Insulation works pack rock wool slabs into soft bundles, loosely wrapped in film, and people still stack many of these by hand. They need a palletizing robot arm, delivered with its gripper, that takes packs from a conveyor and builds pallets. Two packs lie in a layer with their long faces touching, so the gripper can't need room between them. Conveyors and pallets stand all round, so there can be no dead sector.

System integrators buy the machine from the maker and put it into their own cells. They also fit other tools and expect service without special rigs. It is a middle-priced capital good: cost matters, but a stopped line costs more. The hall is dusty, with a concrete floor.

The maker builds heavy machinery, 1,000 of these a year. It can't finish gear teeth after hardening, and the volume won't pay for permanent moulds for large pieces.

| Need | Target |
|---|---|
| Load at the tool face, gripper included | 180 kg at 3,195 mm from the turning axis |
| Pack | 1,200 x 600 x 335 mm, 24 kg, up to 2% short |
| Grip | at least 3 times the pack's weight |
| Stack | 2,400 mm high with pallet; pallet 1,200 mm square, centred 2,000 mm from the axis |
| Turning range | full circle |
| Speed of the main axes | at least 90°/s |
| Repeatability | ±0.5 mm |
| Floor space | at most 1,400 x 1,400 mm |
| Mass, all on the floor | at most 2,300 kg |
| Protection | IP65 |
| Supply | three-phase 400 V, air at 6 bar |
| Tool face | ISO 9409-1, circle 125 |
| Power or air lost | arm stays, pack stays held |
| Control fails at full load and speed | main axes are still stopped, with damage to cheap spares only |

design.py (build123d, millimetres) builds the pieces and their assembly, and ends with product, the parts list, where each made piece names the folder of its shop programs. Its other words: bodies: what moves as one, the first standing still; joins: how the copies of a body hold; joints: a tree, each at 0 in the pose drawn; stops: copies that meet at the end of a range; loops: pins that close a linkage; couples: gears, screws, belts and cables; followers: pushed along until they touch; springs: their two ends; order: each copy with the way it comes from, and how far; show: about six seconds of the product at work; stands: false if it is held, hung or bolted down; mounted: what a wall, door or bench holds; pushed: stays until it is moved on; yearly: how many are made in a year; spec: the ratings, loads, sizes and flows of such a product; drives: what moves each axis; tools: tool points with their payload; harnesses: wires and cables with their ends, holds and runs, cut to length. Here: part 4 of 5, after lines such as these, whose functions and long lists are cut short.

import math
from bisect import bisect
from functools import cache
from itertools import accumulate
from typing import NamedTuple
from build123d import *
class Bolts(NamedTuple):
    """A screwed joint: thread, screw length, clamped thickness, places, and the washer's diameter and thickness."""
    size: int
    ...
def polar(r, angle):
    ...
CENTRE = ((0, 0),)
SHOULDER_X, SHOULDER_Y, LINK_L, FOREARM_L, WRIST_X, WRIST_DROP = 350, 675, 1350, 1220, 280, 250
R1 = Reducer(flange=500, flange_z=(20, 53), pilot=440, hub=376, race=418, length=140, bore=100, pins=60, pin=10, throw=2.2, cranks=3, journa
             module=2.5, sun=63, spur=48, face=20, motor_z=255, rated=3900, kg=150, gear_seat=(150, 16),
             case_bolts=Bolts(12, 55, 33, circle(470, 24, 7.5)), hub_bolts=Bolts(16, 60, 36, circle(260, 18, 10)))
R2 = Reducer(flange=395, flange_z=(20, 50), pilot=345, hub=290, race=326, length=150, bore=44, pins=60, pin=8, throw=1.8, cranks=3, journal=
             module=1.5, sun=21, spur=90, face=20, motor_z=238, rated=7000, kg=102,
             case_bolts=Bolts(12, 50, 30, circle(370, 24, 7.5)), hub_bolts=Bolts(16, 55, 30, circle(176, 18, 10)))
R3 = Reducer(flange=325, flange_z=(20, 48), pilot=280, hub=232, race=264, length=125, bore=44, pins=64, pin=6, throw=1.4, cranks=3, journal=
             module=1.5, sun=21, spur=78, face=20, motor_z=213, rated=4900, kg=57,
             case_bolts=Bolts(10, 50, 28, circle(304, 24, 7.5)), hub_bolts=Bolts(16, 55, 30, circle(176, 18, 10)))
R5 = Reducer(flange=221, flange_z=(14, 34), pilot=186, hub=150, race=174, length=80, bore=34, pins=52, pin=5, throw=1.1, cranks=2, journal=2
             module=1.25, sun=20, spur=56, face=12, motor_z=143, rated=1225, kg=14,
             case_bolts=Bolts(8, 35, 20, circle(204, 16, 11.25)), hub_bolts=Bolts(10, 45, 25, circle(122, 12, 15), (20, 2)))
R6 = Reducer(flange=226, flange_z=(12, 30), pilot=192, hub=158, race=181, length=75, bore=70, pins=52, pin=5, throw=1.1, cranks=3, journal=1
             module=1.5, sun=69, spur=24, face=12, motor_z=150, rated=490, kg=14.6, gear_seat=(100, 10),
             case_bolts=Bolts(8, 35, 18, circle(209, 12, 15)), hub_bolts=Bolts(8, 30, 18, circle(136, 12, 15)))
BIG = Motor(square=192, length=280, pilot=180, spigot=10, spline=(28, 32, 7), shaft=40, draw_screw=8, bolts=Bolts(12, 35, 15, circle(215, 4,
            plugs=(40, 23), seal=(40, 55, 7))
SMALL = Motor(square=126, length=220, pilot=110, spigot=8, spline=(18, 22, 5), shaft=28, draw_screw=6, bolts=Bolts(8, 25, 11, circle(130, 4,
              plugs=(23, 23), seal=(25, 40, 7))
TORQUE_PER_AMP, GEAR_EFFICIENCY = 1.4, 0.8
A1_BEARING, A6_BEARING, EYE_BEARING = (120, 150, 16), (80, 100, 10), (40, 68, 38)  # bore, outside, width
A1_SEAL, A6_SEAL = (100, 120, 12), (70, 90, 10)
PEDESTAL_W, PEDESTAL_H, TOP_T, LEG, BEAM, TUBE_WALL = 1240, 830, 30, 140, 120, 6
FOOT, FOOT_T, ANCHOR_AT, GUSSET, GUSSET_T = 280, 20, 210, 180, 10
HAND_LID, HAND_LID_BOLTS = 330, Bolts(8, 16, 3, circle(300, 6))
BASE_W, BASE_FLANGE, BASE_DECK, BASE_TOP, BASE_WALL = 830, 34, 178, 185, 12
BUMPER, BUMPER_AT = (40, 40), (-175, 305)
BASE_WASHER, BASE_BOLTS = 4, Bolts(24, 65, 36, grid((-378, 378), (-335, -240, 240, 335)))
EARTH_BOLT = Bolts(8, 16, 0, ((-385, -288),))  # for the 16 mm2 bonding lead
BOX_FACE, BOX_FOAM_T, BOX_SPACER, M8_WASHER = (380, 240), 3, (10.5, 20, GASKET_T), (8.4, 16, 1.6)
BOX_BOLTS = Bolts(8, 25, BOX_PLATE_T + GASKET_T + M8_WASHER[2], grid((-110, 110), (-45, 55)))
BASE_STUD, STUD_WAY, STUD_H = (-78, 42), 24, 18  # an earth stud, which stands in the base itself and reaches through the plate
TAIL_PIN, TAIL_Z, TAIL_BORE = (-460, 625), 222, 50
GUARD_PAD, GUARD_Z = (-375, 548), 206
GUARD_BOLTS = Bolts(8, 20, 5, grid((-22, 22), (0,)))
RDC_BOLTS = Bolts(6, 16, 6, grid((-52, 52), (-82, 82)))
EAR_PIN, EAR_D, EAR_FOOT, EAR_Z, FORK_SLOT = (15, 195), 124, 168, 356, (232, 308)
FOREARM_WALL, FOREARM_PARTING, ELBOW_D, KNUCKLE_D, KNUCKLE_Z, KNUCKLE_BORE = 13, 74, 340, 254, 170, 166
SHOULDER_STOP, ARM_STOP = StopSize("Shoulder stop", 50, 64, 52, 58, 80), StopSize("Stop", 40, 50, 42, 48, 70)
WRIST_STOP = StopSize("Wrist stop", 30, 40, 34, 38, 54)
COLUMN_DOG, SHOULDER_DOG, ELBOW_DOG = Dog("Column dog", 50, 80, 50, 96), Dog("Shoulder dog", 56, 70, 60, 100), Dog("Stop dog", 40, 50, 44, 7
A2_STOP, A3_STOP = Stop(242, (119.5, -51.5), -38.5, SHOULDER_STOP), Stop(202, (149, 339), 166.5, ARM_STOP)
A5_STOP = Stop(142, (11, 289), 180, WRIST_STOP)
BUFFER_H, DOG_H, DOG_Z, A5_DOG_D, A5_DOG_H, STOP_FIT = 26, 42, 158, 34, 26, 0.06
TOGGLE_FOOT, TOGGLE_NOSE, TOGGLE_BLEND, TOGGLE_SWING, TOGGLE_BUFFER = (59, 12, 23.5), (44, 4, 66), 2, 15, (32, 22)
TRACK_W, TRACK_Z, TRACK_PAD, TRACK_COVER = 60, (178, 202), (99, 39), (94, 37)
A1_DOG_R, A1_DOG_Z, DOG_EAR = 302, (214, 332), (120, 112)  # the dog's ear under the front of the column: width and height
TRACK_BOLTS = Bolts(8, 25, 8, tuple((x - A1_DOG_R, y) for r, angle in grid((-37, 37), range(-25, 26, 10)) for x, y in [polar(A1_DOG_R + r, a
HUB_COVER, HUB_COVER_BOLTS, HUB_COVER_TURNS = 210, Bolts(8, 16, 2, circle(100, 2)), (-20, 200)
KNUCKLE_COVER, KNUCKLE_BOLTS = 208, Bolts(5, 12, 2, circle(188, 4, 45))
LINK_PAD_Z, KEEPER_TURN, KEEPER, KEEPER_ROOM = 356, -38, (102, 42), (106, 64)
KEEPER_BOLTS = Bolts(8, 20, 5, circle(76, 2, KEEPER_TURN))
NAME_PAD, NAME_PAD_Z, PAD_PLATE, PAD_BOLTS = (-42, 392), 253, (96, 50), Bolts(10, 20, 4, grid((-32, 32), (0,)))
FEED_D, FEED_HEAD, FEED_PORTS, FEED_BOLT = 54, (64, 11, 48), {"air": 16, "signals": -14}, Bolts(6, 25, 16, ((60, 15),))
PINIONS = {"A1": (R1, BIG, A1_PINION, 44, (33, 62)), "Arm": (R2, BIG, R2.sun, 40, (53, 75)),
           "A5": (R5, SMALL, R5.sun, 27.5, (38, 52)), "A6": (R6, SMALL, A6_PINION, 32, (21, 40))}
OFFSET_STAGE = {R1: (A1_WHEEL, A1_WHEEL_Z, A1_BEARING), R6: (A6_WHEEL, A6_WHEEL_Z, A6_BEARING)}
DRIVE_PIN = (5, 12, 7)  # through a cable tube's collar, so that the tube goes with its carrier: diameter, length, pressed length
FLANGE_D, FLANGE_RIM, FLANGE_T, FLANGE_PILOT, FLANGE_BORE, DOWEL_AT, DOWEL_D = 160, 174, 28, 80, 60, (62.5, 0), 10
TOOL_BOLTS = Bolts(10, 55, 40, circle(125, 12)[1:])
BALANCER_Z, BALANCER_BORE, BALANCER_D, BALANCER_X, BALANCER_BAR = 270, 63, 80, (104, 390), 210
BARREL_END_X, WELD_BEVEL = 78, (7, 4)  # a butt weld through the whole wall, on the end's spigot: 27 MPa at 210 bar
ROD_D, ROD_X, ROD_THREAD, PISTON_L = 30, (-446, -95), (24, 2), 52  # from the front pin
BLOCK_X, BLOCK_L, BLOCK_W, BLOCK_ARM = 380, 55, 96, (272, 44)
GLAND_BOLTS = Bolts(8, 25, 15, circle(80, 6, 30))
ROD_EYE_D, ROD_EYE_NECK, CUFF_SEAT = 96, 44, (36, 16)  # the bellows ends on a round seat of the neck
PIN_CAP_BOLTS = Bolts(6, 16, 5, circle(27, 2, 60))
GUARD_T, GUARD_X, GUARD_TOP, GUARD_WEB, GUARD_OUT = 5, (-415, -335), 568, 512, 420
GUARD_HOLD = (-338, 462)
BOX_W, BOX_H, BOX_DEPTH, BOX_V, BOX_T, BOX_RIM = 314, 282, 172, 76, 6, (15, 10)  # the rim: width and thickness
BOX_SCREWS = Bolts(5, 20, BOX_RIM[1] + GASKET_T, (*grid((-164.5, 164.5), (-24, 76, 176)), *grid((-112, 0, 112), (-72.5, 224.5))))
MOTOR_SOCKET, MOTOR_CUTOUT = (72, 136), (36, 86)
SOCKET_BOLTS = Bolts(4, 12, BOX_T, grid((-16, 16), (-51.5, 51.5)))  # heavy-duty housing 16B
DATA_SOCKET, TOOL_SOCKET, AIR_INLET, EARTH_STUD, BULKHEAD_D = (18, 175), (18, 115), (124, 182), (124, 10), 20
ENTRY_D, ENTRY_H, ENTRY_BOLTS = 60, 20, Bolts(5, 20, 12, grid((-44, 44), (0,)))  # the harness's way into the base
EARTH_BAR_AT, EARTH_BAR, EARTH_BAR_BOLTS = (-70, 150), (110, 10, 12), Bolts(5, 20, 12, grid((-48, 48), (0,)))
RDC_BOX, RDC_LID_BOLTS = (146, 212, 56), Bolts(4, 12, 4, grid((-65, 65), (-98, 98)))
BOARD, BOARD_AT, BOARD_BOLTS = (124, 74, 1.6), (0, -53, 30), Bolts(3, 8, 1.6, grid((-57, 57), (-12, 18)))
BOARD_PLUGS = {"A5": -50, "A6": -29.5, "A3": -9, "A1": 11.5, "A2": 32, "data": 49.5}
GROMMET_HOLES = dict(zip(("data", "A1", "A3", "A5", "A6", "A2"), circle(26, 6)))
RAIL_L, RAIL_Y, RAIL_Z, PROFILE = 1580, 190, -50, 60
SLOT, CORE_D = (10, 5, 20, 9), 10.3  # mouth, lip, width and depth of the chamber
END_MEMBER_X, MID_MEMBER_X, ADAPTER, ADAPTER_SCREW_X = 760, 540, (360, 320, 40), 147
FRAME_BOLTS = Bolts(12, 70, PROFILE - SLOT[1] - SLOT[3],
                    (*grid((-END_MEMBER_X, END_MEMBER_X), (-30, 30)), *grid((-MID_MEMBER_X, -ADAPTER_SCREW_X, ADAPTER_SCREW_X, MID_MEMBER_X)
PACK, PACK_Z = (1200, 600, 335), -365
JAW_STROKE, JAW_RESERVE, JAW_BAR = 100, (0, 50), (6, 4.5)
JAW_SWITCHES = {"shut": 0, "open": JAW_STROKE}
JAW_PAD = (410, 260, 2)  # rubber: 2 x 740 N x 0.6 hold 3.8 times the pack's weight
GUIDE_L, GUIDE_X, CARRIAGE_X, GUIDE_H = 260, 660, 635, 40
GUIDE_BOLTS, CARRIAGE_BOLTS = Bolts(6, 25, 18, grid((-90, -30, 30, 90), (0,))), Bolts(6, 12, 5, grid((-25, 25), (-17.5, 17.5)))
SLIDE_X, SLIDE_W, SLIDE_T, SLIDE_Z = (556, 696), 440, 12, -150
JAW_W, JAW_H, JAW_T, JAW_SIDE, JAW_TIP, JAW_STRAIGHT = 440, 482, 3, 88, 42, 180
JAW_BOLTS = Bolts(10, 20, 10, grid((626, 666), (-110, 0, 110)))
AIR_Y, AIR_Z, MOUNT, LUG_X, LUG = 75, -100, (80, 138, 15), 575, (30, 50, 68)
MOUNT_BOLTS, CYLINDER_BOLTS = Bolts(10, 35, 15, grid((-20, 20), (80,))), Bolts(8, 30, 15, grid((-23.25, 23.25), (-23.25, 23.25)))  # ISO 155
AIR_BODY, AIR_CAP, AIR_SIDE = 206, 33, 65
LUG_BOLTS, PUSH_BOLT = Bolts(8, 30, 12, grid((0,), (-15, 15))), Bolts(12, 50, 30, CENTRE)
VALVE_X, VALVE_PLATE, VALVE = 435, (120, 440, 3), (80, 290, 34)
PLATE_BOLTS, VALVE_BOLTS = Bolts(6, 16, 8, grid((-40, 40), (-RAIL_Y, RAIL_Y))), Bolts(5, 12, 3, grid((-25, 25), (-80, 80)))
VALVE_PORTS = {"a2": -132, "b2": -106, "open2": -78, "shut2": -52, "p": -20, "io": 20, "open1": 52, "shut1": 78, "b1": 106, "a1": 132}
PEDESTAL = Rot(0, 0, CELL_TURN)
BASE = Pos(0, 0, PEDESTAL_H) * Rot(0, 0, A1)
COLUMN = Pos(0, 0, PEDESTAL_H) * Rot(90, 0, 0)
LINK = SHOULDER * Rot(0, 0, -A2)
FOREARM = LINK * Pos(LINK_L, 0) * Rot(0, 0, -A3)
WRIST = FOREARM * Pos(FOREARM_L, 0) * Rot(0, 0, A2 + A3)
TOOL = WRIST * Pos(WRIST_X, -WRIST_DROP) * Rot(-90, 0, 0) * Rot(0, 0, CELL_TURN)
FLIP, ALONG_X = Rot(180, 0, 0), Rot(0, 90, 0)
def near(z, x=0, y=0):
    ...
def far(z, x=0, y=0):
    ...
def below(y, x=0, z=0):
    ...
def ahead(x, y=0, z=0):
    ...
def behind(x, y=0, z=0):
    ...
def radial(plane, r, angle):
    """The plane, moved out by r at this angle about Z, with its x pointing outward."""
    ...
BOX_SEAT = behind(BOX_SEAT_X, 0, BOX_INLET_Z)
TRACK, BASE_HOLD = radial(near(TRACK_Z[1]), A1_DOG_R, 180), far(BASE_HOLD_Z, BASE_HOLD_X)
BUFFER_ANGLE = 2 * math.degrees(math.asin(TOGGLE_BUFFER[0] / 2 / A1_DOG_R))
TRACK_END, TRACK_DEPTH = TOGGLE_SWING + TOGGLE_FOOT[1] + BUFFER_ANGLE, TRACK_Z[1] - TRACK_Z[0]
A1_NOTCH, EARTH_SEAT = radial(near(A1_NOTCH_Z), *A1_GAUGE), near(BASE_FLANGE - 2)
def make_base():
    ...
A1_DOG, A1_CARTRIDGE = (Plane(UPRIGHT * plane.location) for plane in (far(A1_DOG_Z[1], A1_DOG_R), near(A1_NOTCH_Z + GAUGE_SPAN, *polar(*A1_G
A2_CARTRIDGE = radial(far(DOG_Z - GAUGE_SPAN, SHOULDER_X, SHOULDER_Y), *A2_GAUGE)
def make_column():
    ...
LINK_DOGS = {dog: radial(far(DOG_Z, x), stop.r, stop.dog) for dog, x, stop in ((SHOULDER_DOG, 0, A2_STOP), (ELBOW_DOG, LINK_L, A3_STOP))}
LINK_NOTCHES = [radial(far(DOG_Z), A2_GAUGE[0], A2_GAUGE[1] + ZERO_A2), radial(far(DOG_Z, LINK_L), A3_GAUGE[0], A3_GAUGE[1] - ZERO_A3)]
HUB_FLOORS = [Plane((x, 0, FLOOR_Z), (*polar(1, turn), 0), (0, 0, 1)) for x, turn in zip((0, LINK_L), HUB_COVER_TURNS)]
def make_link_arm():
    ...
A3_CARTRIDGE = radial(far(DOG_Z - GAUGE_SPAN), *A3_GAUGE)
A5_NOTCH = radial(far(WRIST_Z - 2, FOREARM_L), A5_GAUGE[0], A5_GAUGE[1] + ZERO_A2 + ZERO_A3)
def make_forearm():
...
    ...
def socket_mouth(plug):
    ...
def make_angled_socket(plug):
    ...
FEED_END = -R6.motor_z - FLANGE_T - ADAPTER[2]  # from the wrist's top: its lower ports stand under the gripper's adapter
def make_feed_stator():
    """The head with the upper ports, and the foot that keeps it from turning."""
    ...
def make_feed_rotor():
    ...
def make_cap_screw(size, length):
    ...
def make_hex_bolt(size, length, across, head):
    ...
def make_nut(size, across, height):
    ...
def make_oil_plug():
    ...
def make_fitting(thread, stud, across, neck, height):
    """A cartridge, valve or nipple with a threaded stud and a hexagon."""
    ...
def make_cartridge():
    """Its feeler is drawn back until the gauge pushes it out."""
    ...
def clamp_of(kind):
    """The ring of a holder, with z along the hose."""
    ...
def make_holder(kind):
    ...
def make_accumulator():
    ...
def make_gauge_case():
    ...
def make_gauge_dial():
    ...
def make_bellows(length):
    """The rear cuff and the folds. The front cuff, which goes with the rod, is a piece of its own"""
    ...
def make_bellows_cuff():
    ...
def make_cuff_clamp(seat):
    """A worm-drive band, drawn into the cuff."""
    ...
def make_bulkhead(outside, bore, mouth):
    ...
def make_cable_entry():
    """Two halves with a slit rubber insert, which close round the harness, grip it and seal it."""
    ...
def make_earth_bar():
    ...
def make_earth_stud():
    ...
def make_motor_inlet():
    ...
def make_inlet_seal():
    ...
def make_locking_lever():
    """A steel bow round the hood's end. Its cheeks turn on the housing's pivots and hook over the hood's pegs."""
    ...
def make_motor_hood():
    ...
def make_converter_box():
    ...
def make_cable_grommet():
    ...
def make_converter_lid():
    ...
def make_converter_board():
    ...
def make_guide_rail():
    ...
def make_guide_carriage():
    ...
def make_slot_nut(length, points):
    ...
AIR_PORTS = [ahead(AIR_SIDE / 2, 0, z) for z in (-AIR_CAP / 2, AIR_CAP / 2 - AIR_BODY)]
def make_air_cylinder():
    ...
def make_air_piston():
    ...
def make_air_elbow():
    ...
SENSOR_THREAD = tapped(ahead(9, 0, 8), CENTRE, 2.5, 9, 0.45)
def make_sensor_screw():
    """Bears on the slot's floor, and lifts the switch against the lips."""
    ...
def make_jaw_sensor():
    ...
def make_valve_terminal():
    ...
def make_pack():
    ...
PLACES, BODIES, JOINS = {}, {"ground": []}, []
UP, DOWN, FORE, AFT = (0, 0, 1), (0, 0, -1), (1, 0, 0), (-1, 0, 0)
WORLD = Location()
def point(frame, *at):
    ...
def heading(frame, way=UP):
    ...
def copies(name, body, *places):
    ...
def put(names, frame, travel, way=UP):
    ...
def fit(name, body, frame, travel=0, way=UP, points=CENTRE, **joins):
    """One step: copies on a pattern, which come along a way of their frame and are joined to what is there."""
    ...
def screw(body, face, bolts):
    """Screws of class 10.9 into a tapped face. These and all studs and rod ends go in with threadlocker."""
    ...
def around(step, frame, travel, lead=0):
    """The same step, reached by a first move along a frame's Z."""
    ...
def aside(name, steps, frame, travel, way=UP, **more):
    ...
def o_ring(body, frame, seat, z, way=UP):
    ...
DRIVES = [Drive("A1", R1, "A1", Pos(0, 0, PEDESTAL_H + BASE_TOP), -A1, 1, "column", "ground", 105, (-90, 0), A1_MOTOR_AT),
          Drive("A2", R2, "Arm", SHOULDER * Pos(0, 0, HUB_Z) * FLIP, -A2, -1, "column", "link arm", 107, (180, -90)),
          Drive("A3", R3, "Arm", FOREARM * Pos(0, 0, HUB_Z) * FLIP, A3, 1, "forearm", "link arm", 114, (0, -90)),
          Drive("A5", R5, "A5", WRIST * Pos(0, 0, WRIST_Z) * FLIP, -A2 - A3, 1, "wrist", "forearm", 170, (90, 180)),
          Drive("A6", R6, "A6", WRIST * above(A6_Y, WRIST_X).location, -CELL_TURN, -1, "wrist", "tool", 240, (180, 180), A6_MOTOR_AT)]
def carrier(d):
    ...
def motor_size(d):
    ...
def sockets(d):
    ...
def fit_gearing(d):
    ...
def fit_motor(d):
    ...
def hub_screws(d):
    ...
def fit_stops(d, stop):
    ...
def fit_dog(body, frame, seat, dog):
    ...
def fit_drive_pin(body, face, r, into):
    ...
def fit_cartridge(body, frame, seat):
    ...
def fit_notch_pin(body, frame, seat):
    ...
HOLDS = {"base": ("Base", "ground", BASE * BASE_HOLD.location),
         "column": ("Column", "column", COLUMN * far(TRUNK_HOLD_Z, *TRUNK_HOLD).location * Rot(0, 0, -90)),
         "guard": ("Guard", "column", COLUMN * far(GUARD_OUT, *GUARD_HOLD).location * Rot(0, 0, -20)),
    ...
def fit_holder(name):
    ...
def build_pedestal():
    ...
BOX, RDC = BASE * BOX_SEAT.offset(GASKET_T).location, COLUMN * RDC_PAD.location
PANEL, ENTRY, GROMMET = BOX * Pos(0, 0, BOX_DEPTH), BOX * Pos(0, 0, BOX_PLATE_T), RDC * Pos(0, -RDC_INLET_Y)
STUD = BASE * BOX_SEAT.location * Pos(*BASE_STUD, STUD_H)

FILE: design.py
def build_turret():
    floor, ends = near(TRACK_Z[0]), [polar(A1_DOG_R, 180 + side * (TRACK_END - BUFFER_ANGLE / 2)) for side in (1, -1)]
    base = [fit("Base", "ground", BASE), fit_drive_pin("ground", carrier(DRIVES[0]), R1, "Base-1"), fit_holder("base"),
            fit("Toggle buffer", "ground", BASE * floor.location, 30, points=ends, glue="Base-1"),
            fit("Stop toggle", "toggle", BASE * radial(floor, A1_DOG_R, 180 + TOGGLE_SWING).location, 30),
            fit("Bumper", "ground", BASE * Pos(*BUMPER_AT, BASE_DECK), 14),
            fit("Track cover", "ground", BASE * TRACK.location, 50), screw("ground", BASE * TRACK.location, TRACK_BOLTS)]
    turret = [fit("Rotating column", "column", COLUMN), fit_dog("column", COLUMN, A1_DOG, COLUMN_DOG),
              *[fit_cartridge("column", COLUMN, seat) for seat in (A1_CARTRIDGE, A2_CARTRIDGE)],
              *fit_gearing(DRIVES[0]), *aside("base", base, BASE, 50, DOWN), hub_screws(DRIVES[0]),
              fit_notch_pin("ground", BASE, A1_NOTCH), *fit_motor(DRIVES[0]), fit_holder("column")]
    pad, guard = COLUMN * Pos(*NAME_PAD, NAME_PAD_Z), COLUMN * Pos(*GUARD_PAD, GUARD_Z)
    converter = [fit("Converter box", "column", RDC), fit("Cable grommet", "column", GROMMET, 60)]
    return [*aside("turret", turret, WORLD, 60),
            fit("Base washer", "ground", BASE * Pos(0, 0, BASE_BOLTS.grip - BASE_WASHER), 10, points=BASE_BOLTS.points),
            fit("Base bolt", "ground", BASE * Pos(0, 0, BASE_BOLTS.grip), BASE_BOLTS.length + 2, points=BASE_BOLTS.points),
            fit("Pad plate", "column", pad, 10), screw("column", pad, PAD_BOLTS), fit("Hose guard", "column", COLUMN, 10),
            screw("column", guard, GUARD_BOLTS),
            fit_holder("guard"), fit("Nut M8", "column", COLUMN * Pos(*GUARD_HOLD, GUARD_OUT + GUARD_T), 15),
            *aside("converter box", converter, RDC, 10), screw("column", RDC, RDC_BOLTS), fit("Converter board", "column", RDC * Pos(*BOARD_AT), 50),
            screw("column", RDC * Pos(*BOARD_AT), BOARD_BOLTS),
            fit("Earth stud", "ground", STUD * Pos(0, 0, -STUD_H), 15), fit("Box gasket", "ground", BASE * BOX_SEAT.location, 40),
            fit("Box spacer", "ground", BASE * BOX_SEAT.location, 10, points=BOX_BOLTS.points), fit("Box plate", "ground", BOX, 40),
            fit("Washer M8", "ground", STUD, 20), fit("Nut M8", "ground", STUD * Pos(0, 0, M8_WASHER[2]), 20),
            fit("Washer M8", "ground", ENTRY, 10, points=BOX_BOLTS.points),
            screw("ground", BASE * BOX_SEAT.location, BOX_BOLTS), fit("Cable entry", "ground", ENTRY, ENTRY_H), screw("ground", ENTRY, ENTRY_BOLTS),
            fit("Earth bar", "ground", ENTRY * Pos(*EARTH_BAR_AT), 10), screw("ground", ENTRY * Pos(*EARTH_BAR_AT), EARTH_BAR_BOLTS),
            screw("ground", BASE * EARTH_SEAT.location, EARTH_BOLT)]


FEED_STATOR, FEED_ROTOR = WRIST * WRIST_TOP.location, TOOL * Pos(0, 0, FLANGE_T + R6.motor_z)


def build_arm():
    _, a2, a3, a5, a6 = DRIVES
    forearm = [fit("Forearm", "forearm", FOREARM), fit_notch_pin("forearm", FOREARM, A5_NOTCH), fit_cartridge("forearm", FOREARM, A3_CARTRIDGE),
               *fit_gearing(a3), *fit_stops(a3, A3_STOP), *fit_motor(a3),
               fit("Hub washer", "forearm", carrier(a5) * FLIP * Pos(0, 0, R5.hub_bolts.grip), 10, points=R5.hub_bolts.points)]
    feed = copies("Feed-through stator", "wrist", FEED_STATOR) + copies("Feed-through rotor", "tool", FEED_ROTOR)
    JOINS.append([feed[1], "A6 cable tube-1", "press"])
    wrist = [fit("Wrist housing", "wrist", WRIST), *fit_gearing(a5), *fit_stops(a5, A5_STOP), *fit_gearing(a6),
             *aside("flange", [fit("Tool flange", "tool", TOOL), fit_drive_pin("tool", carrier(a6), R6, "Tool flange-1")], TOOL, 40, DOWN),
             hub_screws(a6), put(feed, FEED_STATOR, 20 - FEED_END), screw("wrist", FEED_STATOR, FEED_BOLT),
             *[fit_cartridge("wrist", WRIST, seat) for seat in (A5_CARTRIDGE, A6_CARTRIDGE)], *fit_motor(a5), *fit_motor(a6)]
    link = [fit("Link arm", "link arm", LINK), *[fit_dog("link arm", LINK, seat, dog) for dog, seat in LINK_DOGS.items()],
            *[fit_notch_pin("link arm", LINK, seat) for seat in LINK_NOTCHES]]
    steps = [*fit_gearing(a2), *fit_stops(a2, A2_STOP), *aside("link arm", link, LINK, 50), hub_screws(a2), *fit_motor(a2),
             *aside("forearm", forearm, FOREARM, 60, DOWN), hub_screws(a3), *aside("wrist", wrist, WRIST, 40, DOWN), hub_screws(a5)]
    for floor in (LINK * plane.location for plane in HUB_FLOORS):
        steps += [fit("Hub cover", "link arm", floor, 20), screw("link arm", floor, HUB_COVER_BOLTS._replace(points=HUB_COVER_BOLTS.points[1:]))]
    knuckle = FOREARM * Pos(FOREARM_L, 0, KNUCKLE_Z - KNUCKLE_BOLTS.grip)
    return steps + [fit("Knuckle cover", "forearm", knuckle, 10), screw("forearm", knuckle, KNUCKLE_BOLTS), *map(fit_holder, list(HOLDS)[3:-1])]


TAIL, EAR = COLUMN * Pos(*TAIL_PIN), LINK * Pos(*EAR_PIN)
SPAN = EAR.position - TAIL.position
BALANCER = TAIL * Pos(0, 0, BALANCER_Z) * Rot(0, 0, math.degrees(math.atan2(SPAN.Z, SPAN.X)))
ROD, BLOCK = BALANCER * Pos(SPAN.length, 0), BALANCER * Pos(BLOCK_X, 0) * ALONG_X
GLAND = BLOCK * Pos(0, 0, BLOCK_L)
BELLOWS = GLAND * Pos(0, 0, WIPER_SEAT[2] - CUFF[1])
BELLOWS_L = SPAN.length + ROD_X[1] + CUFF_SEAT[1] - CUFF[1] - (BELLOWS.position - BALANCER.position).length


def fit_eye_bearing(frame, body, eye, link):
    """The outer ring is pressed in; the inner ring slides onto its pin and is shut in there."""
    rings = copies("Eye bearing outer ring", body, frame * Pos(0, 0, -EYE_T / 2)) + copies("Eye bearing inner ring", link,
                                                                                           frame * Pos(0, 0, -RING_T / 2))
    JOINS.append([rings[0], eye, "press"])
    return put(rings, frame, EYE_T + 5)


def build_counterbalance():
    b, rod, cap = "balancer", ROD * Pos(ROD_X[0], 0) * ALONG_X, TAIL * Pos(0, 0, BALANCER_Z + RING_T / 2)
    piston = [fit("Piston rod", "piston", rod), fit("Piston", "piston", rod * Pos(0, 0, -PISTON_L), PISTON_L, DOWN),
              fit("Piston seal", "piston", rod * Pos(0, 0, PISTON_GROOVE[1] - PISTON_L), 32, DOWN),
              {**fit("Guide strip", "piston", rod, points=[(0, 0, z - PISTON_L) for _, z, _ in STRIP_GROOVES]), "in_place": "wound"}]
    gland = [fit("Gland", b, GLAND), fit("Rod bush", b, GLAND * Pos(0, 0, BUSH_SEAT[1]), 22, DOWN, press="Gland-1"),
             fit("Rod seal", b, GLAND * Pos(0, 0, SEAL_GROOVE[1] + 1), 26), fit("Rod wiper", b, GLAND * Pos(0, 0, WIPER_SEAT[1]), 10, press="Gland-1"),
             fit("Back-up ring", b, GLAND * Pos(0, 0, GLAND_GROOVE[2] - BACK_UP_T), 15, DOWN),
             o_ring(b, GLAND, BALANCER_BORE + 1, GLAND_GROOVE[1] + 2, DOWN)]
    gauge, rear, cuff = BLOCK * GAUGE_PORT.location, BALANCER * ahead(BARREL_END_X).location, BELLOWS * Pos(0, 0, BELLOWS_L)
    JOINS.extend([["Bellows-1", "Gland-1", "press"], ["Bellows cuff-1", "Rod eye-1", "press"]])
    JOINS.append(["Gauge dial-1", "Gauge case-1", "press"])  # one bought unit: its bezel holds the dial
    unit = [fit("Balancer barrel", b, BALANCER * Pos(BALANCER_X[0], 0) * ALONG_X), fit("Balancer head", b, BLOCK, 20, weld="Balancer barrel-1"),
            fit("Barrel end", b, rear, 20, DOWN, weld="Balancer barrel-1"),
            fit("Rear eye", b, BALANCER, 20, AFT, weld="Barrel end-1"),
            *aside("piston", piston, rod, 300), *aside("gland", gland, GLAND, 230), screw(b, GLAND, GLAND_BOLTS),
            put(copies("Bellows", b, BELLOWS) + copies("Bellows cuff", "piston", cuff), BELLOWS, 180),
            fit("Gland clamp", b, BELLOWS, 200, clamp="Bellows-1"), fit("Rod clamp", "piston", cuff, 60, clamp="Bellows cuff-1"),
            fit("Rod eye", "piston", ROD, 40, FORE), fit("Breather", b, rear * BREATHER.location, 15),
            fit("Accumulator", b, BLOCK * FLIP, 15, points=ACCUMULATOR_PORTS),
            put(copies("Gauge case", b, gauge) + copies("Gauge dial", b, gauge), gauge, 15),
            fit("Filling valve", b, BLOCK * VALVE_PORT.location, 15),
            *[fit(name, b, BLOCK * end.location, 15) for name, end in zip(("Oil plug", "Bursting disc"), GALLERY_ENDS)],
            fit_eye_bearing(BALANCER, b, "Rear eye-1", "column"), fit_eye_bearing(ROD, "piston", "Rod eye-1", "link arm")]
    return [fit("Tail pin", "column", TAIL, 75, press="Rotating column-1"),
            *aside("counterbalance", unit, TAIL, 60, turn={"at": point(TAIL), "axis": heading(TAIL), "angle": 25}),
            fit("Eye spacer", "link arm", EAR * Pos(0, 0, FORK_SLOT[0]), 100, (0, 1, 0)), fit("Ear pin", "link arm", EAR, 185),
            fit("Pin keeper", "link arm", EAR * Pos(0, 0, EAR_Z) * Rot(0, 0, KEEPER_TURN), 10),
            screw("link arm", EAR * Pos(0, 0, EAR_Z), KEEPER_BOLTS),
            fit("Grease nipple", "link arm", EAR * Pos(0, 0, EAR_Z), 15), fit("Pin cap", "column", cap, 10), fit("Grease nipple", "column", cap, 15),
            screw("column", cap, PIN_CAP_BOLTS)]


SIDES = [TOOL, TOOL * Rot(0, 0, 180)]
CYLINDERS = [side * ahead(AIR_FRONT_X, AIR_Y, AIR_Z).location for side in SIDES]
ELBOWS = [[cylinder * port.location * Rot(0, 0, turn) for port, turn in zip(AIR_PORTS, turns)]
          for cylinder, turns in zip(CYLINDERS, ((-90, 0), (-90, -90)))]
SENSORS = [{name: cylinder * Pos(AIR_SIDE / 2 - 5.5, 0, at - (AIR_BODY + JAW_STROKE) / 2) for name, at in JAW_SWITCHES.items()} for cylinder in CYLINDERS]
VALVE_SEAT = TOOL * Pos(VALVE_X, 0, RAIL_Z + PROFILE)
VALVES = VALVE_SEAT * Pos(0, 0, VALVE_PLATE[2])


def build_gripper():
    t = "tool"
    steps = [fit("Adapter plate", t, TOOL), fit("Centring ring", t, TOOL, 12),
             fit("Dowel", t, TOOL * Pos(*DOWEL_AT, -12), 15, press="Adapter plate-1"), fit_holder("gripper")]
    rails = [side * ahead(0, RAIL_Y, RAIL_Z).location for side in SIDES]
    members = copies("End member", t, *[side * Pos(END_MEMBER_X, 0, RAIL_Z) * Rot(90, 0, 0) for side in SIDES])
    members += copies("Middle member", t, *[side * Pos(MID_MEMBER_X, 0, RAIL_Z + PROFILE / 2) * Rot(90, 0, 0) for side in SIDES])
    steps += [fit("Gripper rail", t, rails[0], 20, FORE), put(members, TOOL, 20, (0, -1, 0)), fit("Gripper rail", t, rails[1], 20, FORE),
              *[screw(t, rail * RAIL_SIDE.offset(-PROFILE).location, FRAME_BOLTS) for rail in rails]]
    for k, (side, cylinder) in enumerate(zip(SIDES, CYLINDERS)):
        jaw, slide, mount = f"jaw {k + 1}", side * Pos(0, 0, SLIDE_Z), cylinder * Pos(0, 0, -AIR_BODY - MOUNT[2])
        for y in (-RAIL_Y, RAIL_Y):
            guide = side * Pos(GUIDE_X, y, RAIL_Z - PROFILE) * FLIP
            steps += [fit("Slot bar", t, guide * Pos(0, 0, -SLOT[1]), GUIDE_L + 10, FORE), fit("Guide rail", t, guide, 10),
                      screw(t, guide * Pos(0, 0, -SLOT[1]), GUIDE_BOLTS),
                      fit("Guide carriage", jaw, guide * Pos(CARRIAGE_X - GUIDE_X, 0), GUIDE_L, FORE)]
        unit = copies("Air cylinder", t, cylinder) + copies("Air piston", jaw, cylinder * Pos(0, 0, JAW_RESERVE[k]))
        drive = [{"put": unit + copies("Jaw sensor", t, *SENSORS[k].values())},
                 *[fit("Sensor screw", t, sensor * SENSOR_THREAD.plane.offset(-1).location, 12) for sensor in SENSORS[k].values()],
                 *[fit("Air elbow", t, place, 12) for place in ELBOWS[k]], fit("Cylinder mount", t, mount, 10, DOWN),
                 screw(t, cylinder * far(-AIR_BODY).location, CYLINDER_BOLTS)]
        plate = [fit("Slide plate", jaw, slide), fit("Drive lug", jaw, slide * Pos(LUG_X, AIR_Y), 10),
                 screw(jaw, slide * far(0, LUG_X, AIR_Y).location, LUG_BOLTS)]
        blade = [fit("Jaw", jaw, slide * Pos(JAW_X, 0, -SLIDE_T)),
                 fit("Jaw head", jaw, slide * Pos(0, 0, -SLIDE_T - JAW_BOLTS.grip), 20, weld=f"Jaw-{k + 1}"),
                 fit("Jaw pad", jaw, slide * behind(JAW_X, 0, JAW_PAD[1] / 2 + 4 - JAW_H - SLIDE_T).location, 10, glue=f"Jaw-{k + 1}")]
        steps += [*aside(f"{jaw} cylinder", drive, TOOL, 160, DOWN), around(screw(t, mount, MOUNT_BOLTS), TOOL, 100),
                  fit(("Long push rod", "Short push rod")[k], jaw, side * ahead(AIR_ROD_X + JAW_RESERVE[k], AIR_Y, AIR_Z).location, 36),
                  *aside(f"{jaw} slide", plate, TOOL, 80, DOWN), screw(jaw, slide * FLIP, CARRIAGE_BOLTS._replace(points=CARRIAGE_POINTS)),
                  around(screw(jaw, side * ahead(LUG_X - LUG[0] / 2, AIR_Y, AIR_Z).location, PUSH_BOLT), TOOL, 160),
                  *aside(f"{jaw} blade", blade, TOOL, 20, DOWN), screw(jaw, slide * far(-SLIDE_T).location, JAW_BOLTS)]
    valves = [fit("Valve plate", t, VALVE_SEAT), fit("Valve terminal", t, VALVES, 10), screw(t, VALVES * FLIP, VALVE_BOLTS)]
    steps += [fit("Slot nut", t, VALVE_SEAT * Pos(0, 0, -SLOT[1]), 420, FORE, PLATE_BOLTS.points), *aside("valves", valves, TOOL, 20),
              screw(t, VALVE_SEAT * Pos(0, 0, -SLOT[1]), PLATE_BOLTS)]
    return [*aside("gripper", steps, TOOL, 70, DOWN), screw(t, TOOL * FLIP, TOOL_BOLTS)]

def close_up():
    g, inside, inlet = "ground", PANEL * Pos(0, 0, -BOX_T), PANEL * Pos(*MOTOR_SOCKET)
    cover = [fit("Box cover", g, BOX), put(copies("Motor inlet", g, inlet) + copies("Inlet seal", g, inlet), inlet, 10),
             screw(g, inlet * FLIP, SOCKET_BOLTS),
             fit("Panel socket", g, PANEL, 20, points=(DATA_SOCKET, TOOL_SOCKET)), fit("Air inlet", g, PANEL * Pos(*AIR_INLET), 20),
             fit("Lock nut", g, inside * Pos(0, 0, -5), 20, DOWN, (DATA_SOCKET, TOOL_SOCKET, AIR_INLET)),
             screw(g, PANEL * Pos(*EARTH_STUD) * FLIP, Bolts(8, 20, BOX_T, CENTRE)), fit("Nut M8", g, PANEL * Pos(*EARTH_STUD), 25)]
    lid, hand_hole = RDC * Pos(0, 0, RDC_BOX[2]), PEDESTAL * Pos(0, 0, PEDESTAL_H - TOP_T) * FLIP
    return [fit("Cover gasket", g, ENTRY, 30), *aside("box cover", cover, BOX, 80), screw(g, ENTRY, BOX_SCREWS), fit("Motor plug", g, inlet, 12),
            *[fit("Locking lever", g, inlet * Rot(0, 0, turn), 40, (0, 1, 0), clamp="Motor plug-1") for turn in (0, 180)],
            fit("Converter lid", "column", lid, 10), screw("column", lid, RDC_LID_BOLTS),
            fit("Hand hole lid", g, hand_hole, 20), screw(g, hand_hole, HAND_LID_BOLTS),
            fit("Rock wool pack", "tool", TOOL * Pos(0, 0, PACK_Z), 300, DOWN)]


ORDER = [*build_pedestal(), *build_turret(), *build_arm(), *build_counterbalance(), *build_gripper(), *close_up()]

if __name__ == "__main__":
    assembly = Compound(children=[
        *[place * make_foot_plate() for place in PLACES["Foot plate"]],  # Foot plate
        *[place * make_tube(LEG, LEG_L) for place in PLACES["Pedestal leg"]],  # Pedestal leg
        *[place * make_tube(BEAM, BEAM_L) for place in PLACES["Pedestal beam"]],  # Pedestal beam
        *[place * make_tube(BEAM, BEARER_L) for place in PLACES["Pedestal bearer"]],  # Pedestal bearer
        *[place * make_gusset() for place in PLACES["Gusset"]],  # Gusset
        *[place * make_top_plate() for place in PLACES["Top plate"]],  # Top plate
        *[place * make_cover(HAND_LID, HAND_LID_BOLTS) for place in PLACES["Hand hole lid"]],  # Hand hole lid
        *[place * make_hex_bolt(20, FOOT_T, 30, 12.5) for place in PLACES["Floor anchor"]],  # Floor anchor
        *[place * make_locating_pin() for place in PLACES["Round locating pin"]],  # Round locating pin
        *[place * make_locating_pin(flatted=True) for place in PLACES["Flatted locating pin"]],  # Flatted locating pin
        *[place * make_column() for place in PLACES["Rotating column"]],  # Rotating column
        *[place * make_stop_dog(COLUMN_DOG_WALL) for place in PLACES["Column dog"]],  # Column dog
        *[place * make_stop_dog(dog_wall(SHOULDER_DOG)) for place in PLACES["Shoulder dog"]],  # Shoulder dog
        *[place * make_stop_dog(dog_wall(ELBOW_DOG)) for place in PLACES["Stop dog"]],  # Stop dog
        *[place * make_outer_ring(*A1_BEARING) for place in PLACES["A1 gear bearing outer ring"]],  # A1 gear bearing outer ring
        *[place * make_inner_ring(*A1_BEARING) for place in PLACES["A1 gear bearing inner ring"]],  # A1 gear bearing inner ring
        *[place * make_centre_gear(R1) for place in PLACES["A1 centre gear"]],  # A1 centre gear
        *[place * make_wheel(R1) for place in PLACES["A1 wheel"]],  # A1 wheel
        *[place * make_wheel_key() for place in PLACES["Wheel key"]],  # Wheel key
        *[place * make_reducer_case(R1) for place in PLACES["A1 reducer case"]],  # A1 reducer case
        *[place * make_reducer_carrier(R1) for place in PLACES["A1 reducer carrier"]],  # A1 reducer carrier
        *[place * make_main_bearing(R1) for place in PLACES["A1 main bearing"]],  # A1 main bearing
        *[place * make_output_seal(R1) for place in PLACES["A1 output seal"]],  # A1 output seal
        *[place * make_cycloid_disc(R1) for place in PLACES["A1 cycloid disc"]],  # A1 cycloid disc
        *[place * make_crankshaft(R1) for place in PLACES["A1 crankshaft"]],  # A1 crankshaft
        *[place * make_cable_tube(R1) for place in PLACES["A1 cable tube"]],  # A1 cable tube
        *[place * make_lip_seal(*A1_SEAL) for place in PLACES["A1 tube seal"]],  # A1 tube seal
        *[place * make_oil_plug() for place in PLACES["Oil plug"]],  # Oil plug
        *[place * make_base() for place in PLACES["Base"]],  # Base
        *[place * make_stop_toggle() for place in PLACES["Stop toggle"]],  # Stop toggle
        *[place * make_toggle_buffer() for place in PLACES["Toggle buffer"]],  # Toggle buffer
        *[place * make_track_cover() for place in PLACES["Track cover"]],  # Track cover
        *[place * make_bumper() for place in PLACES["Bumper"]],  # Bumper
        *[place * make_stop_pin(SHOULDER_STOP) for place in PLACES["Shoulder stop pin"]],  # Shoulder stop pin
        *[place * make_ring(SHOULDER_STOP.body, SHOULDER_STOP.buffer, BUFFER_H) for place in PLACES["Shoulder stop buffer"]],  # Shoulder stop buffer
        *[place * make_stop_pin(ARM_STOP) for place in PLACES["Stop pin"]],  # Stop pin
        *[place * make_stop_pin(WRIST_STOP) for place in PLACES["Wrist stop pin"]],  # Wrist stop pin
        *[place * make_ring(ARM_STOP.body, ARM_STOP.buffer, BUFFER_H) for place in PLACES["Stop buffer"]],  # Stop buffer
        *[place * make_ring(WRIST_STOP.body, WRIST_STOP.buffer, BUFFER_H) for place in PLACES["Wrist stop buffer"]],  # Wrist stop buffer
        *[place * make_cartridge() for place in PLACES["Zeroing cartridge"]],  # Zeroing cartridge
        *[place * make_notch_pin() for place in PLACES["Notch pin"]],  # Notch pin
        *[place * make_motor_housing(BIG) for place in PLACES["Arm motor housing"]],  # Arm motor housing
        *[place * make_motor_stator(BIG) for place in PLACES["Arm motor stator"]],  # Arm motor stator
        *[place * make_motor_brake(BIG) for place in PLACES["Arm motor brake"]],  # Arm motor brake
        *[place * make_motor_resolver(BIG) for place in PLACES["Arm motor resolver"]],  # Arm motor resolver
        *[place * make_motor_bearing(BIG) for place in PLACES["Arm motor bearing"]],  # Arm motor bearing
        *[place * make_lip_seal(*BIG.seal) for place in PLACES["Arm motor seal"]],  # Arm motor seal
        *[place * make_motor_rotor(BIG) for place in PLACES["Arm motor rotor"]],  # Arm motor rotor
        *[place * make_angled_socket(40) for place in PLACES["Arm motor socket M40"]],  # Arm motor socket M40
        *[place * make_angled_socket(23) for place in PLACES["Arm motor socket M23"]],  # Arm motor socket M23
        *[place * make_pinion("A1") for place in PLACES["A1 pinion"]],  # A1 pinion
        *[place * make_holder("Column") for place in PLACES["Column holder"]],  # Column holder
        *[place * make_holder("Base") for place in PLACES["Base holder"]],  # Base holder
        *[place * make_converter_box() for place in PLACES["Converter box"]],  # Converter box
        *[place * make_cable_grommet() for place in PLACES["Cable grommet"]],  # Cable grommet
        *[place * make_ring(25, 44, BASE_WASHER) for place in PLACES["Base washer"]],  # Base washer
        *[place * make_hex_bolt(BASE_BOLTS.size, BASE_BOLTS.length, 36, 15) for place in PLACES["Base bolt"]],  # Base bolt
        *[place * make_pad_plate() for place in PLACES["Pad plate"]],  # Pad plate
        *[place * make_hose_guard() for place in PLACES["Hose guard"]],  # Hose guard
        *[place * make_holder("Guard") for place in PLACES["Guard holder"]],  # Guard holder
        *[place * make_nut(8, 13, 6.8) for place in PLACES["Nut M8"]],  # Nut M8
        *[place * make_converter_board() for place in PLACES["Converter board"]],  # Converter board
        *[place * make_box_gasket() for place in PLACES["Box gasket"]],  # Box gasket
        *[place * make_box_plate() for place in PLACES["Box plate"]],  # Box plate
        *[place * make_ring(*BOX_SPACER) for place in PLACES["Box spacer"]],  # Box spacer
        *[place * make_ring(*M8_WASHER) for place in PLACES["Washer M8"]],  # Washer M8
        *[place * make_earth_stud() for place in PLACES["Earth stud"]],  # Earth stud
        *[place * make_cable_entry() for place in PLACES["Cable entry"]],  # Cable entry
        *[place * make_earth_bar() for place in PLACES["Earth bar"]],  # Earth bar
        *[place * make_forearm() for place in PLACES["Forearm"]],  # Forearm
        *[place * make_ring(10.5, *R5.hub_bolts.washer) for place in PLACES["Hub washer"]],  # Hub washer
        *[place * make_reducer_case(R3) for place in PLACES["A3 reducer case"]],  # A3 reducer case
        *[place * make_reducer_carrier(R3) for place in PLACES["A3 reducer carrier"]],  # A3 reducer carrier
        *[place * make_main_bearing(R3) for place in PLACES["A3 main bearing"]],  # A3 main bearing
        *[place * make_output_seal(R3) for place in PLACES["A3 output seal"]],  # A3 output seal
        *[place * make_cycloid_disc(R3) for place in PLACES["A3 cycloid disc"]],  # A3 cycloid disc
        *[place * make_crankshaft(R3) for place in PLACES["A3 crankshaft"]],  # A3 crankshaft
        *[place * make_pinion("Arm") for place in PLACES["Arm pinion"]],  # Arm pinion
        *[place * make_wrist_housing() for place in PLACES["Wrist housing"]],  # Wrist housing
        *[place * make_reducer_case(R5) for place in PLACES["A5 reducer case"]],  # A5 reducer case
        *[place * make_reducer_carrier(R5) for place in PLACES["A5 reducer carrier"]],  # A5 reducer carrier
        *[place * make_main_bearing(R5) for place in PLACES["A5 main bearing"]],  # A5 main bearing
        *[place * make_output_seal(R5) for place in PLACES["A5 output seal"]],  # A5 output seal
        *[place * make_cycloid_disc(R5) for place in PLACES["A5 cycloid disc"]],  # A5 cycloid disc
        *[place * make_crankshaft(R5) for place in PLACES["A5 crankshaft"]],  # A5 crankshaft
        *[place * make_outer_ring(*A6_BEARING) for place in PLACES["A6 gear bearing outer ring"]],  # A6 gear bearing outer ring
        *[place * make_inner_ring(*A6_BEARING) for place in PLACES["A6 gear bearing inner ring"]],  # A6 gear bearing inner ring
        *[place * make_centre_gear(R6) for place in PLACES["A6 centre gear"]],  # A6 centre gear
        *[place * make_wheel(R6) for place in PLACES["A6 wheel"]],  # A6 wheel
        *[place * make_reducer_case(R6) for place in PLACES["A6 reducer case"]],  # A6 reducer case
        *[place * make_reducer_carrier(R6) for place in PLACES["A6 reducer carrier"]],  # A6 reducer carrier
        *[place * make_main_bearing(R6) for place in PLACES["A6 main bearing"]],  # A6 main bearing
        *[place * make_output_seal(R6) for place in PLACES["A6 output seal"]],  # A6 output seal
        *[place * make_cycloid_disc(R6) for place in PLACES["A6 cycloid disc"]],  # A6 cycloid disc
        *[place * make_crankshaft(R6) for place in PLACES["A6 crankshaft"]],  # A6 crankshaft
        *[place * make_cable_tube(R6) for place in PLACES["A6 cable tube"]],  # A6 cable tube
        *[place * make_lip_seal(*A6_SEAL) for place in PLACES["A6 tube seal"]],  # A6 tube seal
        *[place * make_tool_flange() for place in PLACES["Tool flange"]],  # Tool flange
        *[place * make_feed_stator() for place in PLACES["Feed-through stator"]],  # Feed-through stator
        *[place * make_feed_rotor() for place in PLACES["Feed-through rotor"]],  # Feed-through rotor
        *[place * make_motor_housing(SMALL) for place in PLACES["Wrist motor housing"]],  # Wrist motor housing
        *[place * make_motor_stator(SMALL) for place in PLACES["Wrist motor stator"]],  # Wrist motor stator
        *[place * make_motor_brake(SMALL) for place in PLACES["Wrist motor brake"]],  # Wrist motor brake
        *[place * make_motor_resolver(SMALL) for place in PLACES["Wrist motor resolver"]],  # Wrist motor resolver
        *[place * make_motor_bearing(SMALL) for place in PLACES["Wrist motor bearing"]],  # Wrist motor bearing
        *[place * make_lip_seal(*SMALL.seal) for place in PLACES["Wrist motor seal"]],  # Wrist motor seal
        *[place * make_motor_rotor(SMALL) for place in PLACES["Wrist motor rotor"]],  # Wrist motor rotor
        *[place * make_angled_socket(23) for place in PLACES["Wrist motor socket M23"]],  # Wrist motor socket M23
        *[place * make_pinion("A5") for place in PLACES["A5 pinion"]],  # A5 pinion
        *[place * make_pinion("A6") for place in PLACES["A6 pinion"]],  # A6 pinion
        *[place * make_link_arm() for place in PLACES["Link arm"]],  # Link arm
        *[place * make_reducer_case(R2) for place in PLACES["A2 reducer case"]],  # A2 reducer case
        *[place * make_reducer_carrier(R2) for place in PLACES["A2 reducer carrier"]],  # A2 reducer carrier
        *[place * make_main_bearing(R2) for place in PLACES["A2 main bearing"]],  # A2 main bearing
        *[place * make_output_seal(R2) for place in PLACES["A2 output seal"]],  # A2 output seal
        *[place * make_cycloid_disc(R2) for place in PLACES["A2 cycloid disc"]],  # A2 cycloid disc
        *[place * make_crankshaft(R2) for place in PLACES["A2 crankshaft"]],  # A2 crankshaft
        *[place * make_cover(HUB_COVER, HUB_COVER_BOLTS) for place in PLACES["Hub cover"]],  # Hub cover
        *[place * make_cover(KNUCKLE_COVER, KNUCKLE_BOLTS) for place in PLACES["Knuckle cover"]],  # Knuckle cover
        *[place * make_holder("Root") for place in PLACES["Root holder"]],  # Root holder
        *[place * make_holder("Elbow") for place in PLACES["Elbow holder"]],  # Elbow holder
        *[place * make_holder("Post") for place in PLACES["Post holder"]],  # Post holder
        *[place * make_holder("Hose") for place in PLACES["Hose holder"]],  # Hose holder
        *[place * make_holder("Wrist") for place in PLACES["Wrist holder"]],  # Wrist holder
        *[place * make_piston_rod() for place in PLACES["Piston rod"]],  # Piston rod
        *[place * make_piston() for place in PLACES["Piston"]],  # Piston
        *[place * make_piston_seal() for place in PLACES["Piston seal"]],  # Piston seal
        *[place * make_ring(STRIP_GROOVES[0][0], BALANCER_BORE - 0.06, 9.6) for place in PLACES["Guide strip"]],  # Guide strip
        *[place * make_gland() for place in PLACES["Gland"]],  # Gland
        *[place * make_ring(ROD_D + 0.06, BUSH_SEAT[0], -BUSH_SEAT[1]) for place in PLACES["Rod bush"]],  # Rod bush
        *[place * make_rod_seal() for place in PLACES["Rod seal"]],  # Rod seal
        *[place * make_ring(GLAND_GROOVE[0], BALANCER_BORE + 1, BACK_UP_T) for place in PLACES["Back-up ring"]],  # Back-up ring
        *[place * make_lip_seal(ROD_D, WIPER_SEAT[0], 7) for place in PLACES["Rod wiper"]],  # Rod wiper
        *[place * make_balancer_barrel() for place in PLACES["Balancer barrel"]],  # Balancer barrel
        *[place * make_balancer_head() for place in PLACES["Balancer head"]],  # Balancer head
        *[place * make_barrel_end() for place in PLACES["Barrel end"]],  # Barrel end
        *[place * make_rear_eye() for place in PLACES["Rear eye"]],  # Rear eye
        *[place * make_bellows(BELLOWS_L) for place in PLACES["Bellows"]],  # Bellows
        *[place * make_bellows_cuff() for place in PLACES["Bellows cuff"]],  # Bellows cuff
        *[place * make_cuff_clamp(GLAND_NOSE) for place in PLACES["Gland clamp"]],  # Gland clamp
        *[place * make_cuff_clamp(CUFF_SEAT[0]) for place in PLACES["Rod clamp"]],  # Rod clamp
        *[place * make_rod_eye() for place in PLACES["Rod eye"]],  # Rod eye
        *[place * make_accumulator() for place in PLACES["Accumulator"]],  # Accumulator
        *[place * make_gauge_case() for place in PLACES["Gauge case"]],  # Gauge case
        *[place * make_gauge_dial() for place in PLACES["Gauge dial"]],  # Gauge dial
        *[place * make_fitting(12, 10, 19, 16, 36) for place in PLACES["Filling valve"]],  # Filling valve
        *[place * make_fitting(12, 10, 19, 14, 15) for place in PLACES["Bursting disc"]],  # Bursting disc
        *[place * make_fitting(12, 10, 17, 16, 21) for place in PLACES["Breather"]],  # Breather
        *[place * make_outer_ring(*EYE_BEARING[:2], EYE_T) for place in PLACES["Eye bearing outer ring"]],  # Eye bearing outer ring
        *[place * make_inner_ring(*EYE_BEARING) for place in PLACES["Eye bearing inner ring"]],  # Eye bearing inner ring
        *[place * make_tail_pin() for place in PLACES["Tail pin"]],  # Tail pin
        *[place * make_eye_spacer() for place in PLACES["Eye spacer"]],  # Eye spacer
        *[place * make_ear_pin() for place in PLACES["Ear pin"]],  # Ear pin
        *[place * make_pin_keeper() for place in PLACES["Pin keeper"]],  # Pin keeper
        *[place * make_fitting(8, 6, 9, 6.5, 12) for place in PLACES["Grease nipple"]],  # Grease nipple
        *[place * make_pin_cap() for place in PLACES["Pin cap"]],  # Pin cap
        *[place * make_adapter_plate() for place in PLACES["Adapter plate"]],  # Adapter plate
        *[place * make_centring_ring() for place in PLACES["Centring ring"]],  # Centring ring
        *[place * make_dowel(DOWEL_D, 24) for place in PLACES["Dowel"]],  # Dowel
        *[place * make_dowel(*DRIVE_PIN[:2]) for place in PLACES["Drive pin"]],  # Drive pin
        *[place * make_holder("Gripper") for place in PLACES["Gripper holder"]],  # Gripper holder
        *[place * make_cross_member(2) for place in PLACES["End member"]],  # End member
        *[place * make_cross_member(1) for place in PLACES["Middle member"]],  # Middle member
        *[place * make_gripper_rail() for place in PLACES["Gripper rail"]],  # Gripper rail
        *[place * make_slot_nut(GUIDE_L - 20, GUIDE_BOLTS.points) for place in PLACES["Slot bar"]],  # Slot bar
        *[place * make_guide_rail() for place in PLACES["Guide rail"]],  # Guide rail
        *[place * make_guide_carriage() for place in PLACES["Guide carriage"]],  # Guide carriage
        *[place * make_air_cylinder() for place in PLACES["Air cylinder"]],  # Air cylinder
        *[place * make_air_piston() for place in PLACES["Air piston"]],  # Air piston
        *[place * make_jaw_sensor() for place in PLACES["Jaw sensor"]],  # Jaw sensor
        *[place * make_sensor_screw() for place in PLACES["Sensor screw"]],  # Sensor screw
        *[place * make_air_elbow() for place in PLACES["Air elbow"]],  # Air elbow
        *[place * make_cylinder_mount() for place in PLACES["Cylinder mount"]],  # Cylinder mount
        *[place * make_slide_plate() for place in PLACES["Slide plate"]],  # Slide plate
        *[place * make_drive_lug() for place in PLACES["Drive lug"]],  # Drive lug
        *[place * make_jaw() for place in PLACES["Jaw"]],  # Jaw
        *[place * make_jaw_head() for place in PLACES["Jaw head"]],  # Jaw head
        *[place * make_jaw_pad() for place in PLACES["Jaw pad"]],  # Jaw pad
        *[place * make_push_rod(PUSH_ROD_L[0]) for place in PLACES["Long push rod"]],  # Long push rod
        *[place * make_push_rod(PUSH_ROD_L[1]) for place in PLACES["Short push rod"]],  # Short push rod
        *[place * make_valve_plate() for place in PLACES["Valve plate"]],  # Valve plate
        *[place * make_valve_terminal() for place in PLACES["Valve terminal"]],  # Valve terminal
        *[place * make_slot_nut(20, CENTRE) for place in PLACES["Slot nut"]],  # Slot nut
        *[place * make_box_cover() for place in PLACES["Box cover"]],  # Box cover
        *[place * make_cover_gasket() for place in PLACES["Cover gasket"]],  # Cover gasket
        *[place * make_motor_inlet() for place in PLACES["Motor inlet"]],  # Motor inlet
        *[place * make_inlet_seal() for place in PLACES["Inlet seal"]],  # Inlet seal
        *[place * make_locking_lever() for place in PLACES["Locking lever"]],  # Locking lever
        *[place * make_bulkhead(23, 16, 16) for place in PLACES["Panel socket"]],  # Panel socket
        *[place * make_bulkhead(21, 8, 12) for place in PLACES["Air inlet"]],  # Air inlet
        *[place * make_nut(BULKHEAD_D, 24, 5) for place in PLACES["Lock nut"]],  # Lock nut
        *[place * make_motor_hood() for place in PLACES["Motor plug"]],  # Motor plug
        *[place * make_converter_lid() for place in PLACES["Converter lid"]],  # Converter lid
        *[place * make_pack() for place in PLACES["Rock wool pack"]],  # Rock wool pack
        *[place * make_o_ring(64) for place in PLACES["O-ring 64"]],  # O-ring 64
        *[place * make_o_ring(70) for place in PLACES["O-ring 70"]],  # O-ring 70
        *[place * make_o_ring(100) for place in PLACES["O-ring 100"]],  # O-ring 100
        *[place * make_o_ring(110) for place in PLACES["O-ring 110"]],  # O-ring 110
        *[place * make_o_ring(180) for place in PLACES["O-ring 180"]],  # O-ring 180
        *[place * make_o_ring(186) for place in PLACES["O-ring 186"]],  # O-ring 186
        *[place * make_o_ring(192) for place in PLACES["O-ring 192"]],  # O-ring 192
        *[place * make_o_ring(280) for place in PLACES["O-ring 280"]],  # O-ring 280
        *[place * make_o_ring(345) for place in PLACES["O-ring 345"]],  # O-ring 345
        *[place * make_o_ring(440) for place in PLACES["O-ring 440"]],  # O-ring 440
        *[place * make_cap_screw(3, 8) for place in PLACES["Screw M3x8"]],  # Screw M3x8
        *[place * make_cap_screw(4, 12) for place in PLACES["Screw M4x12"]],  # Screw M4x12
        *[place * make_cap_screw(5, 12) for place in PLACES["Screw M5x12"]],  # Screw M5x12
        *[place * make_cap_screw(5, 20) for place in PLACES["Screw M5x20"]],  # Screw M5x20
        *[place * make_cap_screw(6, 12) for place in PLACES["Screw M6x12"]],  # Screw M6x12
        *[place * make_cap_screw(6, 16) for place in PLACES["Screw M6x16"]],  # Screw M6x16
        *[place * make_cap_screw(6, 25) for place in PLACES["Screw M6x25"]],  # Screw M6x25
        *[place * make_cap_screw(6, 35) for place in PLACES["Screw M6x35"]],  # Screw M6x35
        *[place * make_cap_screw(6, 45) for place in PLACES["Screw M6x45"]],  # Screw M6x45
        *[place * make_cap_screw(8, 16) for place in PLACES["Screw M8x16"]],  # Screw M8x16
        *[place * make_cap_screw(8, 20) for place in PLACES["Screw M8x20"]],  # Screw M8x20
        *[place * make_cap_screw(8, 25) for place in PLACES["Screw M8x25"]],  # Screw M8x25
        *[place * make_cap_screw(8, 30) for place in PLACES["Screw M8x30"]],  # Screw M8x30
        *[place * make_cap_screw(8, 35) for place in PLACES["Screw M8x35"]],  # Screw M8x35
        *[place * make_cap_screw(8, 50) for place in PLACES["Screw M8x50"]],  # Screw M8x50
        *[place * make_cap_screw(8, 65) for place in PLACES["Screw M8x65"]],  # Screw M8x65
        *[place * make_cap_screw(10, 20) for place in PLACES["Screw M10x20"]],  # Screw M10x20
        *[place * make_cap_screw(10, 35) for place in PLACES["Screw M10x35"]],  # Screw M10x35
        *[place * make_cap_screw(10, 45) for place in PLACES["Screw M10x45"]],  # Screw M10x45
        *[place * make_cap_screw(10, 50) for place in PLACES["Screw M10x50"]],  # Screw M10x50
        *[place * make_cap_screw(10, 55) for place in PLACES["Screw M10x55"]],  # Screw M10x55
        *[place * make_cap_screw(12, 35) for place in PLACES["Screw M12x35"]],  # Screw M12x35
        *[place * make_cap_screw(12, 50) for place in PLACES["Screw M12x50"]],  # Screw M12x50
        *[place * make_cap_screw(12, 55) for place in PLACES["Screw M12x55"]],  # Screw M12x55
        *[place * make_cap_screw(12, 70) for place in PLACES["Screw M12x70"]],  # Screw M12x70
        *[place * make_cap_screw(16, 55) for place in PLACES["Screw M16x55"]],  # Screw M16x55
        *[place * make_cap_screw(16, 60) for place in PLACES["Screw M16x60"]],  # Screw M16x60
    ])

# ---------------------------------------------------------------- wiring
DATA_NETS = ("+24V", "GND", "BUS_A", "BUS_B", "SCREEN")
TOOL_NETS = ("TOOL_24V", "TOOL_0V", "CLOSE", "OPEN", "JAW1_SHUT", "JAW1_OPEN", "JAW2_SHUT", "JAW2_OPEN", "PRESSURE", "TOOL_PE")
BOARD_LEADS = {"A5": 105, "A6": 86, "A3": 110, "A1": 110, "A2": 86, "data": 105}
COLOURS = ("brown", "blue", "white", "green", "yellow", "grey", "pink", "red", "black", "violet")
MOTOR_MM2 = {"A1": 6, "A2": 10, "A3": 10, "A5": 1.5, "A6": 1.5}


def resolver_nets(axis):
    return "EXC", f"{axis}_SIN_P", f"{axis}_COS_P", f"{axis}_TEMP", "GND", "GND", f"{axis}_SIN_N", f"{axis}_COS_N", "SCREEN"


def via(frame, *spots):
    return [point(frame, *spot) for spot in spots]


def end(on, by, frame, **more):
    return {"on": on, "by": by, "at": point(frame), "out": heading(frame), **more}


def copy_at(name, frame):
    return f"{name}-{min(range(len(PLACES[name])), key=lambda k: (PLACES[name][k].position - frame.position).length) + 1}"


def motor_end(d, k):
    plug = PINIONS[d.pinion][1].plugs[k]
    socket = copy_at(f"{motor_size(d)} motor socket M{plug}", sockets(d)[k])
    return end(socket, f"M{plug} {6 + 6 * k}", sockets(d)[k] * socket_mouth(plug), keyed="axis label")


def board_end(name):
    return {"board": "Converter board-1", "ref": f"J{list(BOARD_PLUGS).index(name) + 1}", "keyed": "labels and lengths"}


def valve_end(port, by):
    return end("Valve terminal-1", by, VALVES * behind(-VALVE[0] / 2 - 10, VALVE_PORTS[port], VALVE[2] / 2).location, keyed="port label")


def signal_cable(kind, d, a, b, nets, pins=()):
    """The cores take the contacts in turn, or these pins at the first end. A screen ends on a contact of its own."""
    return {"kind": kind, "d": d, "from": a, "to": b,
            "cores": [[net, str(pins[k] if pins else k + 1), str(k + 1), *(("black", 0) if net == "SCREEN" else (COLOURS[k], 0.3))]
                      for k, net in enumerate(nets)]}


def rated_amps(d):
    """What a motor takes while its axis gives the rated torque."""
    r = d.reducer
    ratio = (1 + r.pins * r.spur / r.sun) * (OFFSET_STAGE[r][0] / PINIONS[d.pinion][2] if r.gear_seat else 1)
    return round(r.rated / (ratio * GEAR_EFFICIENCY * TORQUE_PER_AMP), 1)


def motor_wires(k, d):
    """Single fine-stranded cores, which slide on each other where A1 twists the harness."""
    plug, size = f"{d.name} power", f"{MOTOR_MM2[d.name]} mm2 flex 600 V"
    cores = [*[(phase, pin, f"{size} {colour}", rated_amps(d)) for phase, pin, colour in (("U", 1, "black"), ("V", 2, "brown"), ("W", 6, "grey"))],
             ("BRAKE", 4, "0.75 mm2 flex 600 V red", 1.2), ("BRAKE_0V", 5, "0.75 mm2 flex 600 V white", 1.2)]
    return [*[[f"{d.name}_{net}", f"drives.{contact}", f"{plug}.{pin}", *wire] for contact, (net, pin, *wire) in enumerate(cores, 5 * k + 1)],
            ["PE", f"earth bar.{k + 1}", f"{plug}.3", f"{size} green-yellow"]]


def resolver_cable(d):
    return signal_cable("8x0.14 screened robot cable, twisted pairs", 5.4, f"{d.name} board", f"{d.name} resolver", resolver_nets(d.name))


def grommet_hold(name):
    return {"by": "Cable grommet-1", "at": point(GROMMET, *GROMMET_HOLES[name], RDC_BOLTS.grip / 2), "along": heading(GROMMET, DOWN)}


def from_board(name):
    """From a plug of the converter to its hole in the grommet."""
    return f"{name} board", BOARD_LEADS[name], f"{name} grommet"


def earth_end(name, seat):
    """A ring under a screw's head or a nut, on a spot that is kept free of paint."""
    return end(copy_at(name, seat), "ring M8", seat * ALONG_X, row=heading(seat))


def hose(a, b, d):
    return {"kind": f"PU hose {d}x{d - 2}", "d": d, "from": a, "to": b}


def feed_ends(copy, frame):
    return {f"feed {name}": end(copy, by, frame * Pos(FEED_PORTS[name], 0)) for name, by in (("air", "fitting"), ("signals", "M12 12"))}


def hold_of(name):
    kind, _, frame = HOLDS[name]
    return {"by": copy_at(f"{kind} holder", frame), "at": point(frame * clamp_of(kind)), "along": heading(frame * clamp_of(kind))}


INSIDE, EARTH_CLAMPS = PANEL * Pos(0, 0, -BOX_T), ENTRY * Pos(*EARTH_BAR_AT) * below(-EARTH_BAR[1] / 2, 0, 8).location
# A1: the greased bundle wears a close-woven sleeve. It hangs from a clamp under the base's roof, clear of the floor, and rises through the funnel
# and the cable tube to a clamp over the axis. It is clamped untwisted with A1 at 0, and twists by 225 degrees a metre at either end.
A1_WAY = ((-120, 0, 50), (-40, 0, 90), (-4, 0, 170), (0, 0, 300), (0, 0, 470))

# A2: the conduit's loop is short enough to hang over the junction box, and the root's clamp leans it outward, past the link arm's ear.
# The leads to the box's cover lie in loops, so that it comes 330 off and is laid on the pedestal. The round sockets are soldered to their tails
# on the bench and plugged in, and the motor inlet's crimped modules clip into its frame.
# Tails: the socket and its place, the plug and its place, the cable, and its free length and way.
DATA_CABLE = ("4x0.34 screened torsion robot cable, twisted pairs", 5.7)
TOOL_CABLE = ("12x0.14 screened torsion robot cable", 6.3)
TAILS = {"data": ("Panel socket-1", DATA_SOCKET, "M12 5", (25, -36, 122), DATA_CABLE, DATA_NETS, 320, ((18, 140, 85), (60, 60, 90), (110, 5, 115))),
         "tool": ("Panel socket-2", TOOL_SOCKET, "M12 12", (25, -36, 144), TOOL_CABLE, TOOL_NETS, 250, ((35, 85, 110), (90, 45, 120), (112, 0, 138)))}
ARM_HARNESS = {
    "name": "Arm",
    "after": "@gripper",
